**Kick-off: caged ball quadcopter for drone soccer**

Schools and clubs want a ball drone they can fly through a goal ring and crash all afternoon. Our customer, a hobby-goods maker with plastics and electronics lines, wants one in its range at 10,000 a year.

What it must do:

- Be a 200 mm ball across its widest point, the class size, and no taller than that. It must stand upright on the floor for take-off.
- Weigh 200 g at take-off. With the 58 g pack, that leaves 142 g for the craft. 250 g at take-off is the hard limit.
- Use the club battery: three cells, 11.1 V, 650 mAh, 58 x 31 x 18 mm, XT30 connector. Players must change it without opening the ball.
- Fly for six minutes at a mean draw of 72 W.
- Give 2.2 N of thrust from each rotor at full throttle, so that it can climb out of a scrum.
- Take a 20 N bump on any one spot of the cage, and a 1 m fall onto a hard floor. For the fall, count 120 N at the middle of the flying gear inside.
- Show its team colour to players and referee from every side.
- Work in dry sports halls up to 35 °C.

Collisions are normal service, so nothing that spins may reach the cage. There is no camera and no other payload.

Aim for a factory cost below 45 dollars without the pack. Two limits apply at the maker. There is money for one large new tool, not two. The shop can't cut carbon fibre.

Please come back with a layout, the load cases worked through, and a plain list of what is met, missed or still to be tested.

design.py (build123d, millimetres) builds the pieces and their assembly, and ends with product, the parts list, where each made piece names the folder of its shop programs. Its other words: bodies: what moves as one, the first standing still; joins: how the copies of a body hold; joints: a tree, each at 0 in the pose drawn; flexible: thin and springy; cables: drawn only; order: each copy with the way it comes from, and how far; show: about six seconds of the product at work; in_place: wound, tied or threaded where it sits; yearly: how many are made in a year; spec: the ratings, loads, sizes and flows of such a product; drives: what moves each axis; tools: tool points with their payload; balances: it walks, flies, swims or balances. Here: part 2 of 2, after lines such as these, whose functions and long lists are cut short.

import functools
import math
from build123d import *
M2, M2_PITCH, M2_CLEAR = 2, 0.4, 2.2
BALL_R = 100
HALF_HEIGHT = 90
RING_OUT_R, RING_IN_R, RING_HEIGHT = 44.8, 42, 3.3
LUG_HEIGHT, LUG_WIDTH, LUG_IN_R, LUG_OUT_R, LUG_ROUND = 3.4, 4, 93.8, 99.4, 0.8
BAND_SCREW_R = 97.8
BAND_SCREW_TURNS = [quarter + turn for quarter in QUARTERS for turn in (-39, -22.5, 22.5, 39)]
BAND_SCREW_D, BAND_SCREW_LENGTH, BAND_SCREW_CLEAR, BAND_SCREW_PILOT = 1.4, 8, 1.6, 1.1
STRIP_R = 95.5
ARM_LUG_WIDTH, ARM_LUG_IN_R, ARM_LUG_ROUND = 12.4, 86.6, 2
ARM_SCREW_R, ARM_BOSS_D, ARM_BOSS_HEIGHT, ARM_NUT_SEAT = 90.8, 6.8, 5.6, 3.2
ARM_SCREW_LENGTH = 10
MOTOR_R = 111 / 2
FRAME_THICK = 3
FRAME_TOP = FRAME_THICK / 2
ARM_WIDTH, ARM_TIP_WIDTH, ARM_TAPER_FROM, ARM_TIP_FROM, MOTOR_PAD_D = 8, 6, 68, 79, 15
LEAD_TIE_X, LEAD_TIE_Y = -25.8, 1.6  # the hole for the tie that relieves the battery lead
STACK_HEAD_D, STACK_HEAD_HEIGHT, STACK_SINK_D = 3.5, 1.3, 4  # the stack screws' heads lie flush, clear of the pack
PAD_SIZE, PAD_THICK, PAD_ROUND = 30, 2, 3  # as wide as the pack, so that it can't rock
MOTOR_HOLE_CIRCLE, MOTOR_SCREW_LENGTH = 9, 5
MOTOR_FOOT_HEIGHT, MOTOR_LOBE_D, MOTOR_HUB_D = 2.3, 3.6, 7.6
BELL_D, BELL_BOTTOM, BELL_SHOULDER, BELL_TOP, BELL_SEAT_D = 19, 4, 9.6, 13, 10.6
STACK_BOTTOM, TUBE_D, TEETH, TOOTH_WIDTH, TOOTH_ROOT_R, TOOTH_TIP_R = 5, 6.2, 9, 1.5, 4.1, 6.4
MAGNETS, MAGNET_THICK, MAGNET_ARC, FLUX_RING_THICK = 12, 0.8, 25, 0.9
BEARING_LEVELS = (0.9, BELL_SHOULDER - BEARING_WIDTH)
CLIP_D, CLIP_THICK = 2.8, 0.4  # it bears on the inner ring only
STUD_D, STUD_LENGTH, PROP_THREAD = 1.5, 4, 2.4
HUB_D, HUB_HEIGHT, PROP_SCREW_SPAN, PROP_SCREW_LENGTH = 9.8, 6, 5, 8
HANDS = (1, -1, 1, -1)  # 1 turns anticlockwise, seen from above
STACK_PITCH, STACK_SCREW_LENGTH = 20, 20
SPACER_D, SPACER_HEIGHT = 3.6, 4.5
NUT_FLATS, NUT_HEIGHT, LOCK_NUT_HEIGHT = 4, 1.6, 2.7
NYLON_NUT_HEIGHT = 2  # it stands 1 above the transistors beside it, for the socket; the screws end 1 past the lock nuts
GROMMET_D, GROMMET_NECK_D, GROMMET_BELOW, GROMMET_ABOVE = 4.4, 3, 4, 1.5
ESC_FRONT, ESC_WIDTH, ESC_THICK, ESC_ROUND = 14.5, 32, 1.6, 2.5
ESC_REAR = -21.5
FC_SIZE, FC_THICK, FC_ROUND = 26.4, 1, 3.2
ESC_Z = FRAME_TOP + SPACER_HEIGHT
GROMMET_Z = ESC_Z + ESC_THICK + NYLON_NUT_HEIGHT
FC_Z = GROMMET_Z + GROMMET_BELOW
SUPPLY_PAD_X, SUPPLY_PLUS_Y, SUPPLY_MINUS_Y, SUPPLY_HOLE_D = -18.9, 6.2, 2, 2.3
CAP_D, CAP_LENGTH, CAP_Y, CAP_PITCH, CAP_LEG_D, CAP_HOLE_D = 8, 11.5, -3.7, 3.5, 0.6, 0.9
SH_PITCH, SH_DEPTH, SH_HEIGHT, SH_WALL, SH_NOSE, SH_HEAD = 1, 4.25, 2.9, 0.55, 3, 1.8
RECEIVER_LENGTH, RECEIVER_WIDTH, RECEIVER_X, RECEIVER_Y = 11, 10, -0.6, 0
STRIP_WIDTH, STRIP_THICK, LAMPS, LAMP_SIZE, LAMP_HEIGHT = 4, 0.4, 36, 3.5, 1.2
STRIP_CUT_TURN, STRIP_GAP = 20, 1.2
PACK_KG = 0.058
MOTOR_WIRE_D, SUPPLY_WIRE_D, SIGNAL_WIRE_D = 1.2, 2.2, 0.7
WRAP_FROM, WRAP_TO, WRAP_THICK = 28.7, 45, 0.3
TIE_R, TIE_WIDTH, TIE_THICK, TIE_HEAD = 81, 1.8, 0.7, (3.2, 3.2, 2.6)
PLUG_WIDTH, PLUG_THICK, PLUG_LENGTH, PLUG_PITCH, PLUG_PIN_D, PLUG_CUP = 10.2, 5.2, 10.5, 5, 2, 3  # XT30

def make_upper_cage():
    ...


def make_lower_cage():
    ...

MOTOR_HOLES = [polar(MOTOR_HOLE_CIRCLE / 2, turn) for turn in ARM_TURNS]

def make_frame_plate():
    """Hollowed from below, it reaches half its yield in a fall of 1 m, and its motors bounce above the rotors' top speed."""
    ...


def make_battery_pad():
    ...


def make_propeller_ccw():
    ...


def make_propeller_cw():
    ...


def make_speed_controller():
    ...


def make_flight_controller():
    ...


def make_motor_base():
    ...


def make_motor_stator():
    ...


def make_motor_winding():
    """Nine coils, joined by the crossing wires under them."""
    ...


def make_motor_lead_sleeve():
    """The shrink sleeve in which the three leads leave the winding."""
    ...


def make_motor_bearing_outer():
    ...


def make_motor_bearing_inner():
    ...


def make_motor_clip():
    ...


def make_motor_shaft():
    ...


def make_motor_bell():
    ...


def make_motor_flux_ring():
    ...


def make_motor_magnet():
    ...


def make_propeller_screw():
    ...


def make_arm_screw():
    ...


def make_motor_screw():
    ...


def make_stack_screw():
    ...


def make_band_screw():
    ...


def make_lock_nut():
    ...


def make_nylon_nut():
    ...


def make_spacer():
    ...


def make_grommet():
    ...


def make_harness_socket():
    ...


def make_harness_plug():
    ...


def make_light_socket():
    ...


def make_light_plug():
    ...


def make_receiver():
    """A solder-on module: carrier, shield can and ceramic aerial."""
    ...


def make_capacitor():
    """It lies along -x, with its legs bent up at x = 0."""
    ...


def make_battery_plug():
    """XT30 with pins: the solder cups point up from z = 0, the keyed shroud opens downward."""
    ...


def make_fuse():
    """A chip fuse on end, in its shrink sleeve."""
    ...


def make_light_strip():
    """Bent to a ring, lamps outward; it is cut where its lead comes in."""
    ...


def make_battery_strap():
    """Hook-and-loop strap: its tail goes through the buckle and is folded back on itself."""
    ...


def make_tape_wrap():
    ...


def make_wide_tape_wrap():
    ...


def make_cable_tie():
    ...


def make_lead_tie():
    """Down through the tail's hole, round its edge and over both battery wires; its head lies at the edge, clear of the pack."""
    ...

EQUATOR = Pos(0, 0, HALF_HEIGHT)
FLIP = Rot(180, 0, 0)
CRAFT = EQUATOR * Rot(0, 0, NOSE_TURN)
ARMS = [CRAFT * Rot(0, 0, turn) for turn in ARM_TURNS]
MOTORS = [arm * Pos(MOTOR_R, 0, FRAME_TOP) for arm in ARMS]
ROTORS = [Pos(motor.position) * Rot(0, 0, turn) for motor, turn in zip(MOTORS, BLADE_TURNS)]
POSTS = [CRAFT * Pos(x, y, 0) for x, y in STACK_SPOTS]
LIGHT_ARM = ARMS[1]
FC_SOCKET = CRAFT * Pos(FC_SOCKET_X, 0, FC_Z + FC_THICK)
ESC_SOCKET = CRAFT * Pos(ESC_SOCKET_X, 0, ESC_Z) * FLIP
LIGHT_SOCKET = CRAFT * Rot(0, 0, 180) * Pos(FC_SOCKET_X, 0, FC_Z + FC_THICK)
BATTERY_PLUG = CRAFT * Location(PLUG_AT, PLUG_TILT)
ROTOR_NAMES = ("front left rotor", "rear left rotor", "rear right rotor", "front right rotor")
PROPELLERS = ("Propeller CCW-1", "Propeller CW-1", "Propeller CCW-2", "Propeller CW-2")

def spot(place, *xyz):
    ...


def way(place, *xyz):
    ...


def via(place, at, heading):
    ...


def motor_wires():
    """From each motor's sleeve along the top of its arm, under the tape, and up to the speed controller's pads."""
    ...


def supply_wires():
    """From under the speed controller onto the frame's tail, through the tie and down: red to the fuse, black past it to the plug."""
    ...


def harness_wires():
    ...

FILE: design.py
def light_wires():
    """From the flight controller's rear edge down to the rear left arm, along its flank, round the motor and through the tie to the strip."""
    clear = SIGNAL_WIRE_D / 2 + 0.2
    for lane, colour in zip((1, 0, -1), ("black", "yellow", "red")):
        z = lane * (SIGNAL_WIRE_D + 0.1)
        flank_at = [(WRAP_FROM, ARM_WIDTH), (WRAP_TO, ARM_WIDTH), (MOTOR_R, MOTOR_PAD_D + 0.4), (ARM_TAPER_FROM, ARM_WIDTH + 0.2), (TIE_R - 2, ARM_TIP_WIDTH), (TIE_R + TIE_WIDTH / 2, ARM_TIP_WIDTH)]
        yield {"d": SIGNAL_WIRE_D, "finish": colour + " rubber", "through": [
            via(LIGHT_SOCKET, (SH_HEAD, lane * SH_PITCH, SH_HEIGHT / 2), (1, 0, 0)),
            via(CRAFT, (ESC_REAR - 1.5 - z, 7, 12.5 + z / 2), (-0.1, 0.7, -0.7)), via(CRAFT, (ESC_REAR - 1.8 - z, 11.5, 5 + z / 2), (0, 0.4, -0.9)),
            *(via(LIGHT_ARM, (x, width / 2 + clear, z), (1, 0, 0)) for x, width in flank_at),
            via(LIGHT_ARM, (ARM_LUG_IN_R - 0.7, ARM_LUG_WIDTH / 2 + 1.2, z), (0.2, 1, 0)),
            via(LIGHT_ARM * Rot(0, 0, STRIP_CUT_TURN - 1.2), (STRIP_R - STRIP_THICK / 2 - SIGNAL_WIRE_D / 2, 0, z), (0.4, 1, 0))]}


def copies(name, count, first=1):
    return [f"{name}-{k}" for k in range(first, first + count)]


def motor_fixed(k):
    return [f"Motor {part}-{k + 1}" for part in ("base", "stator", "winding", "lead sleeve")] + copies("Motor bearing outer", 2, 2 * k + 1)


def motor_turning(k):
    return ([f"Motor {part}-{k + 1}" for part in ("bell", "flux ring", "shaft", "clip")]
            + copies("Motor bearing inner", 2, 2 * k + 1) + copies("Motor magnet", MAGNETS, MAGNETS * k + 1))


def m2_thread(male, start, end):
    return {"male": male, "d": M2, "pitch": M2_PITCH, "from": list(start), "to": list(end)}


def motor_part(material, finish, grams, **more):
    return {"bought": "brushless outrunner motor 1404, 4600 KV, 12.6 V, 10 A peak, shaft 1.5", "material": material, "finish": finish, "grams": grams, **more}


def put(names, come_from, travel):
    return {"put": names, "from": come_from, "travel": travel}


if __name__ == "__main__":
    base, stator, winding, sleeve = make_motor_base(), make_motor_stator(), make_motor_winding(), make_motor_lead_sleeve()
    bell, flux_ring, magnet, shaft, clip = make_motor_bell(), make_motor_flux_ring(), make_motor_magnet(), make_motor_shaft(), make_motor_clip()
    outer_ring, inner_ring = make_motor_bearing_outer(), make_motor_bearing_inner()
    ccw, cw, wrap = make_propeller_ccw(), make_propeller_cw(), make_tape_wrap()
    propeller_screw, motor_screw, stack_screw = make_propeller_screw(), make_motor_screw(), make_stack_screw()
    arm_screw, band_screw, lock_nut, nylon_nut = make_arm_screw(), make_band_screw(), make_lock_nut(), make_nylon_nut()
    spacer, grommet, harness_socket, harness_plug = make_spacer(), make_grommet(), make_harness_socket(), make_harness_plug()
    assembly = Compound(children=[
        EQUATOR * FLIP * make_lower_cage(),  # Lower cage-1
        EQUATOR * make_upper_cage(),  # Upper cage-1
        CRAFT * make_frame_plate(),  # Frame plate-1
        CRAFT * Pos(0, 0, -FRAME_TOP - PAD_THICK) * make_battery_pad(),  # Battery pad-1
        CRAFT * make_battery_strap(),  # Battery strap-1
        EQUATOR * make_light_strip(),  # LED strip-1
        *[motor * base for motor in MOTORS],  # Motor base
        *[motor * Pos(0, 0, STACK_BOTTOM) * stator for motor in MOTORS],  # Motor stator
        *[motor * Pos(0, 0, STACK_BOTTOM) * winding for motor in MOTORS],  # Motor winding
        *[motor * sleeve for motor in MOTORS],  # Motor lead sleeve
        *[motor * Pos(0, 0, z) * outer_ring for motor in MOTORS for z in BEARING_LEVELS],  # Motor bearing outer
        *[rotor * Pos(0, 0, z) * inner_ring for rotor in ROTORS for z in BEARING_LEVELS],  # Motor bearing inner
        *[rotor * bell for rotor in ROTORS],  # Motor bell
        *[rotor * Pos(0, 0, BELL_BOTTOM) * flux_ring for rotor in ROTORS],  # Motor flux ring
        *[rotor * Rot(0, 0, k * 360 / MAGNETS) * Pos(0, 0, STACK_BOTTOM) * magnet for rotor in ROTORS for k in range(MAGNETS)],  # Motor magnet
        *[rotor * shaft for rotor in ROTORS],  # Motor shaft
        *[rotor * Pos(0, 0, BEARING_LEVELS[0] - CLIP_THICK) * clip for rotor in ROTORS],  # Motor clip
        *[motor * Pos(x, y, -FRAME_THICK) * FLIP * motor_screw for motor in MOTORS for x, y in MOTOR_HOLES],  # Motor screw
        *[rotor * Pos(0, 0, BELL_TOP) * ccw for rotor, hand in zip(ROTORS, HANDS) if hand > 0],  # Propeller CCW
        *[rotor * Pos(0, 0, BELL_TOP) * cw for rotor, hand in zip(ROTORS, HANDS) if hand < 0],  # Propeller CW
        *[rotor * Pos(side * PROP_SCREW_SPAN / 2, 0, BELL_TOP + HUB_HEIGHT) * propeller_screw for rotor in ROTORS for side in (1, -1)],  # Propeller screw
        *[post * Pos(0, 0, STACK_HEAD_HEIGHT - FRAME_TOP) * FLIP * stack_screw for post in POSTS],  # Stack screw
        *[post * Pos(0, 0, FRAME_TOP) * spacer for post in POSTS],  # Spacer
        CRAFT * Pos(0, 0, ESC_Z) * make_speed_controller(),  # Speed controller-1
        CRAFT * Pos(SUPPLY_PAD_X, CAP_Y, FRAME_TOP + CAP_D / 2) * make_capacitor(),  # Capacitor-1
        *[post * Pos(0, 0, ESC_Z + ESC_THICK) * nylon_nut for post in POSTS],  # Nylon nut
        *[post * Pos(0, 0, GROMMET_Z) * grommet for post in POSTS],  # Grommet
        CRAFT * Pos(0, 0, FC_Z) * make_flight_controller(),  # Flight controller-1
        CRAFT * Pos(RECEIVER_X, RECEIVER_Y, FC_Z + FC_THICK) * make_receiver(),  # Receiver-1
        *[post * Pos(0, 0, FC_Z + FC_THICK + GROMMET_ABOVE) * lock_nut for post in POSTS],  # Lock nut
        *[place * harness_socket for place in (ESC_SOCKET, FC_SOCKET)],  # Harness socket
        *[place * harness_plug for place in (ESC_SOCKET, FC_SOCKET)],  # Harness plug
        LIGHT_SOCKET * make_light_socket(),  # Strip socket-1
        LIGHT_SOCKET * make_light_plug(),  # Strip plug-1
        BATTERY_PLUG * make_battery_plug(),  # Battery plug-1
        BATTERY_PLUG * Pos(PLUG_PITCH / 2, 0, PLUG_CUP) * make_fuse(),  # Fuse-1
        *[arm * Pos(WRAP_FROM, 0, 0) * wrap for arm in ARMS if arm is not LIGHT_ARM],  # Tape wrap
        LIGHT_ARM * Pos(WRAP_FROM, 0, 0) * make_wide_tape_wrap(),  # Wide tape wrap-1
        LIGHT_ARM * Pos(TIE_R, 0, 0) * make_cable_tie(),  # Cable tie-1
        CRAFT * Pos(LEAD_TIE_X - TIE_WIDTH / 2, 0, 0) * make_lead_tie(),  # Lead tie-1
        *[arm * Pos(ARM_SCREW_R, 0, ARM_NUT_SEAT) * arm_screw for arm in ARMS],  # Arm screw
        *[arm * Pos(ARM_SCREW_R, 0, -ARM_NUT_SEAT) * FLIP * lock_nut for arm in ARMS],  # Lock nut
        *[EQUATOR * Rot(0, 0, turn) * Pos(BAND_SCREW_R, 0, LUG_HEIGHT) * band_screw for turn in BAND_SCREW_TURNS],  # Band screw
    ])

UP, DOWN = [0, 0, 1], [0, 0, -1]
CAGE_FINISH = "translucent #eef3f5 plastic"  # clear, so that every team colour shows
ROTOR_SPEED = 36000 * 6  # degrees a second that the motor gives at 10 A; 16,500 rpm hovers, and 51,000 is reached unloaded
TORQUE_PER_AMP, LASTING_AMPS, PEAK_AMPS = 0.00208, 6, 10
ROTOR_THRUST, KNOCK, FALL = 2.2, 20, 120  # newtons: top speed; a bump on one rib; frame, stack and pack in a fall of 1 m

product = {
    "name": "Caged ball quadcopter for drone soccer, 200 mm",
    "yearly": 10000,
    "balances": True,
    "pieces": {
        "Lower cage": {"folder": "lower_cage", "material": "PC", "finish": CAGE_FINISH},
        "Upper cage": {"folder": "upper_cage", "material": "PC", "finish": CAGE_FINISH},
        "Frame plate": {"folder": "frame_plate", "material": "aluminium 7075-T6", "finish": "#2b2b2d anodised"},
        "Battery pad": {"folder": "battery_pad", "material": "rubber EPDM", "finish": "black rubber"},
        "Propeller CCW": {"folder": "propeller_ccw", "material": "PA6", "finish": "white plastic"},
        "Propeller CW": {"folder": "propeller_cw", "material": "PA6", "finish": "white plastic"},
        "Speed controller": {"folder": "speed_controller", "material": "FR4", "finish": "black plastic"},
        "Flight controller": {"folder": "flight_controller", "material": "FR4", "finish": "white plastic"},
        "Motor base": motor_part("aluminium 7075", "#1f8fc4 anodised", 0.6, threads=[m2_thread(False, (x, y, 0), (x, y, MOTOR_FOOT_HEIGHT)) for x, y in MOTOR_HOLES]),
        "Motor stator": motor_part("electrical steel", "dark grey steel", 2.2),
        "Motor winding": motor_part("copper", "copper", 1.4),
        "Motor lead sleeve": motor_part("polyolefin", "black rubber", 0.1),
        "Motor bearing outer": motor_part("bearing steel", "steel", 0.14),
        "Motor bearing inner": motor_part("bearing steel", "steel", 0.06),
        "Motor bell": motor_part("aluminium 7075", "#1f8fc4 anodised", 1.4, threads=[
            m2_thread(False, (side * PROP_SCREW_SPAN / 2, 0, BELL_TOP), (side * PROP_SCREW_SPAN / 2, 0, BELL_TOP - PROP_THREAD)) for side in (1, -1)]),
        "Motor flux ring": motor_part("steel", "steel", 2.1),
        "Motor magnet": motor_part("neodymium", "nickel", 0.08),
        "Motor shaft": motor_part("stainless steel", "steel", 0.36),
        "Motor clip": motor_part("spring steel", "blackened steel", 0.01),
        "Propeller screw": {"bought": f"ISO4762 M2x{PROP_SCREW_LENGTH}", "finish": "blackened steel"},  # with a nylon locking patch
        "Arm screw": {"bought": f"ISO4762 M2x{ARM_SCREW_LENGTH}", "finish": "blackened steel"},
        "Motor screw": {"bought": f"button head socket screw M2 x {MOTOR_SCREW_LENGTH} with nylon locking patch", "material": "steel", "finish": "blackened steel",
                        "threads": [m2_thread(True, (0, 0, 0), (0, 0, -MOTOR_SCREW_LENGTH))]},
        "Stack screw": {"bought": f"button head socket screw M2 x {STACK_SCREW_LENGTH}", "material": "steel", "finish": "zinc steel",
                        "threads": [m2_thread(True, (0, 0, 0), (0, 0, -STACK_SCREW_LENGTH))]},
        "Band screw": {"bought": f"TAPPING {BAND_SCREW_D}x{BAND_SCREW_LENGTH}", "finish": "nickel"},
        "Lock nut": {"bought": "nylon-insert lock nut M2", "material": "steel", "finish": "zinc steel", "threads": [m2_thread(False, (0, 0, 0), (0, 0, LOCK_NUT_HEIGHT))]},
        "Nylon nut": {"bought": f"nylon hexagon nut M2, {NYLON_NUT_HEIGHT} high", "material": "PA6", "finish": "black plastic", "threads": [m2_thread(False, (0, 0, 0), (0, 0, NYLON_NUT_HEIGHT))]},
        "Spacer": {"bought": f"nylon spacer sleeve M2, {SPACER_D} x {SPACER_HEIGHT}", "material": "PA6", "finish": "#9a9da3 plastic"},
        "Grommet": {"bought": "silicone damping grommet M2 for a 3 mm hole", "material": "silicone", "finish": "#c9b412 rubber"},
        "Capacitor": {"bought": "electrolytic capacitor 220 uF 25 V low ESR, 8 x 11.5", "material": "aluminium", "finish": "black plastic", "grams": 0.9},
        "Receiver": {"bought": "2.4 GHz receiver module 5 V 0.3 W with ceramic aerial, solder-on", "material": "FR4", "finish": "#e4dcc4 plastic", "grams": 0.5},
        "Harness socket": {"bought": "JST SH socket SM08B-SRSS-TB, 8 ways, 1 A each", "material": "PA6", "finish": "#f0ece0 plastic", "grams": 0.2},
        "Harness plug": {"bought": "JST SH plug SHR-08V-S, 8 ways, crimped", "material": "PA6", "finish": "white plastic", "grams": 0.1},
        "Strip socket": {"bought": "JST SH socket SM03B-SRSS-TB, 3 ways, 1 A each", "material": "PA6", "finish": "#f0ece0 plastic", "grams": 0.1},
        "Strip plug": {"bought": "JST SH plug SHR-03V-S, 3 ways, crimped", "material": "PA6", "finish": "white plastic", "grams": 0.05},
        "Battery plug": {"bought": "XT30U battery plug, 2 poles, 20 A lasting, 40 A peak", "material": "PA6", "finish": "#e0a83c plastic", "grams": 0.9},
        "Fuse": {"bought": "chip fuse 40 A, 32 V or more, 3.1 x 3.1 x 10.1, in shrink sleeve", "material": "polyolefin", "finish": "black rubber", "grams": 0.4},
        "LED strip": {"bought": "addressable RGB LED strip 5 V 4.5 W, 4 mm wide, 36 LEDs at 60 a metre", "material": "PET", "finish": "#e6d9c2 plastic", "grams": 3.6, "flexible": True},
        "Battery strap": {"bought": "hook-and-loop battery strap 13 x 180 with buckle", "material": "fabric", "finish": "black fabric", "grams": 2.2},
        "Tape wrap": {"bought": "cloth harness tape 16 wide, two turns", "material": "fabric", "finish": "black fabric", "grams": 0.1},
        "Wide tape wrap": {"bought": "cloth harness tape 16 wide, two turns", "material": "fabric", "finish": "black fabric", "grams": 0.1},
        "Cable tie": {"bought": "cable tie 1.8 x 60, nylon", "material": "PA6", "finish": "black plastic", "grams": 0.1, "flexible": True},
        "Lead tie": {"bought": "cable tie 1.8 x 60, nylon", "material": "PA6", "finish": "black plastic", "grams": 0.1, "flexible": True},
    },
    "bodies": {"frame": ["Frame plate-1"],
               **{name: motor_turning(k) + [PROPELLERS[k]] + copies("Propeller screw", 2, 2 * k + 1) for k, name in enumerate(ROTOR_NAMES)}},
    "joins": [
        ["Battery pad-1", "Frame plate-1", "glue"],
        ["Capacitor-1", "Speed controller-1", "solder"],
        ["Fuse-1", "Battery plug-1", "solder"],
        ["Capacitor-1", "Frame plate-1", "glue"],  # a bead of silicone keeps shocks off its legs
        ["Harness socket-1", "Speed controller-1", "solder"],
        *[[name, "Flight controller-1", "solder"] for name in ("Harness socket-2", "Strip socket-1", "Receiver-1")],
        # The plugs push in and pull out by hand, and hold by their friction bumps and contacts
        *[[f"Harness plug-{k}", f"Harness socket-{k}", "press"] for k in (1, 2)],
        ["Strip plug-1", "Strip socket-1", "press"],
        *[[name, "Frame plate-1", "glue"] for name in copies("Tape wrap", 3) + ["Wide tape wrap-1"]],  # self-adhesive, as is the pad
        *[[name, "Frame plate-1", "tie"] for name in ("Cable tie-1", "Lead tie-1")],
        ["Battery strap-1", "Frame plate-1", "tie"],  # it runs free in its slots, and closes by hook and loop
    ],
    "joints": [{"name": name, "type": "hinge", "on": "frame", "moves": name, "at": spot(motor, 0, 0, BELL_BOTTOM), "axis": UP} for name, motor in zip(ROTOR_NAMES, MOTORS)],
    "drives": [{"joint": name, "by": [f"Motor stator-{k + 1}", f"Motor bell-{k + 1}"], "rated": round(TORQUE_PER_AMP * LASTING_AMPS, 4),
                "peak": round(TORQUE_PER_AMP * PEAK_AMPS, 4), "speed": ROTOR_SPEED, "brake": False} for k, name in enumerate(ROTOR_NAMES)],
    # The pack, 3S 650 mAh of 58 x 31 x 18, goes in through the lower polar ring. It is out between flights: strap and plug hang empty.
    "tools": [{"on": "Battery pad-1", "at": spot(CRAFT, 0, 0, -FRAME_TOP - PAD_THICK - 9), "payload_kg": PACK_KG}],
    # Rails:
    #   VBAT  11.1 V (12.6 V full) from the pack by the XT30 plug, two 18 AWG leads and a 0.25 mOhm shunt; 5 A in hover, 6.5 A mean,
    #         40 A at full throttle, which empties the pack in a minute. A 40 A fuse at the plug opens on a short. The flight controller reads
    #         voltage and current, each by one harness wire, and turns the throttle down above 40 A.
    #   5 V   step-down converter on the flight controller, 2 A, which draws 0.5 A by the harness: LED strip 0.9 A, and the 4.7 V rail.
    #   4.7 V from 5 V or from USB, by a diode each: receiver 0.06 A and the flight controller's regulator. USB reaches nothing else.
    #   3.3 V one regulator on each board: processors, inertial sensor and shunt amplifier, under 0.1 A.
    # Motors: a gate driver and three half bridges of 30 V, 60 A N transistors each, 10 A peak, by three 24 AWG wires. They brake by
    #   shorting the phases, and their position is read from the idle phase, so there is no brake or encoder lead; a rotor that stalls
    #   is cut. Throttle comes by four harness wires.
    # LED strip: 5 V, data and ground by three 30 AWG wires from the flight controller's rear socket.
    # Inertial sensor and receiver: on the flight controller. Stop: the transmitter's arming switch or loss of signal; the plug isolates.
    "cables": [*motor_wires(), *supply_wires(), *harness_wires(), *light_wires()],
    "order": [
        {"group": "speed controller", "steps": [
            {"put": ["Speed controller-1"]}, put(["Harness socket-1"], DOWN, 10), put(["Capacitor-1"], DOWN, 15)]},
        {"group": "flight controller", "steps": [
            {"put": ["Flight controller-1"]}, put(["Harness socket-2", "Strip socket-1", "Receiver-1"], UP, 10), put(copies("Grommet", 4), DOWN, 10)]},
        {"group": "battery plug", "steps": [
            {"put": ["Battery plug-1"]}, put(["Fuse-1"], way(BATTERY_PLUG, 0, 0, 1), 15)]},
        {"group": "craft", "steps": [
            {"put": ["Frame plate-1"]},
            put(["Battery pad-1"], DOWN, 10),
            {"put": ["Battery strap-1"], "in_place": "threaded"},
            *[put(motor_fixed(k) + motor_turning(k), UP, 25) for k in range(4)],
            put(copies("Motor screw", 16), DOWN, 10),
            put(copies("Stack screw", 4), DOWN, 25),
            put(copies("Spacer", 4), UP, 25),
            put(["@speed controller"], UP, 25),
            put(copies("Nylon nut", 4), UP, 20),
            put(["@flight controller"], UP, 20),
            put(copies("Lock nut", 4), UP, 10),
            put(copies("Harness plug", 2), way(CRAFT, 1, 0, 0), 15),
            put(["Strip plug-1"], way(CRAFT, -1, 0, 0), 15),
            {"put": copies("Tape wrap", 3) + ["Wide tape wrap-1"], "in_place": "wound"},
            put(["@battery plug"], DOWN, 20),  # it comes with the speed controller, soldered to its lead
            {"put": ["Cable tie-1", "Lead tie-1"], "in_place": "tied"},
            put(list(PROPELLERS), UP, 15),
            put(copies("Propeller screw", 8), UP, 15)]},
        {"put": ["Lower cage-1"]},
        put(["LED strip-1"], UP, 15),  # its lead comes with the craft, and is soldered on before the upper cage goes on
        put(["@craft"], UP, 50),
        put(["Upper cage-1"], UP, 50),
        put(copies("Lock nut", 4, 5), DOWN, 10),
        put(copies("Arm screw", 4), UP, 15),
        put(copies("Band screw", 16), UP, 12),
    ],
    "show": [
        {"light": True, "seconds": 0.5},
        {"move": {name: hand * 360 for name, hand in zip(ROTOR_NAMES, HANDS)}, "seconds": 1.5},  # armed, idling
        {"move": {name: hand * 2160 for name, hand in zip(ROTOR_NAMES, HANDS)}, "seconds": 2, "steady": True},  # hover
        {"move": {name: hand * (3960 + hand * 720) for name, hand in zip(ROTOR_NAMES, HANDS)}, "seconds": 2, "steady": True},  # yaw: one diagonal runs faster
    ],
    "spec": {
        "size": [2 * BALL_R, 2 * BALL_R, 2 * HALF_HEIGHT],
        "grams": 142,
        "volts": 11.1,
        "watts": 72,  # a flight's mean
        "run_hours": 0.1,
        # The ribs stay under 0.6 of yield up to 120 N flat on a polar ring, or 17 N on one spot; a harder hit flattens the ball locally.
        "loads": [*[{"on": name, "newtons": ROTOR_THRUST, "way": UP} for name in PROPELLERS],
                  {"on": "Upper cage-1", "newtons": KNOCK, "way": DOWN, "at": [RING_OUT_R - 1, 0, 2 * HALF_HEIGHT]},
                  {"on": "Frame plate-1", "newtons": FALL, "way": DOWN, "at": [0, 0, HALF_HEIGHT + FRAME_TOP]}],
    },
}
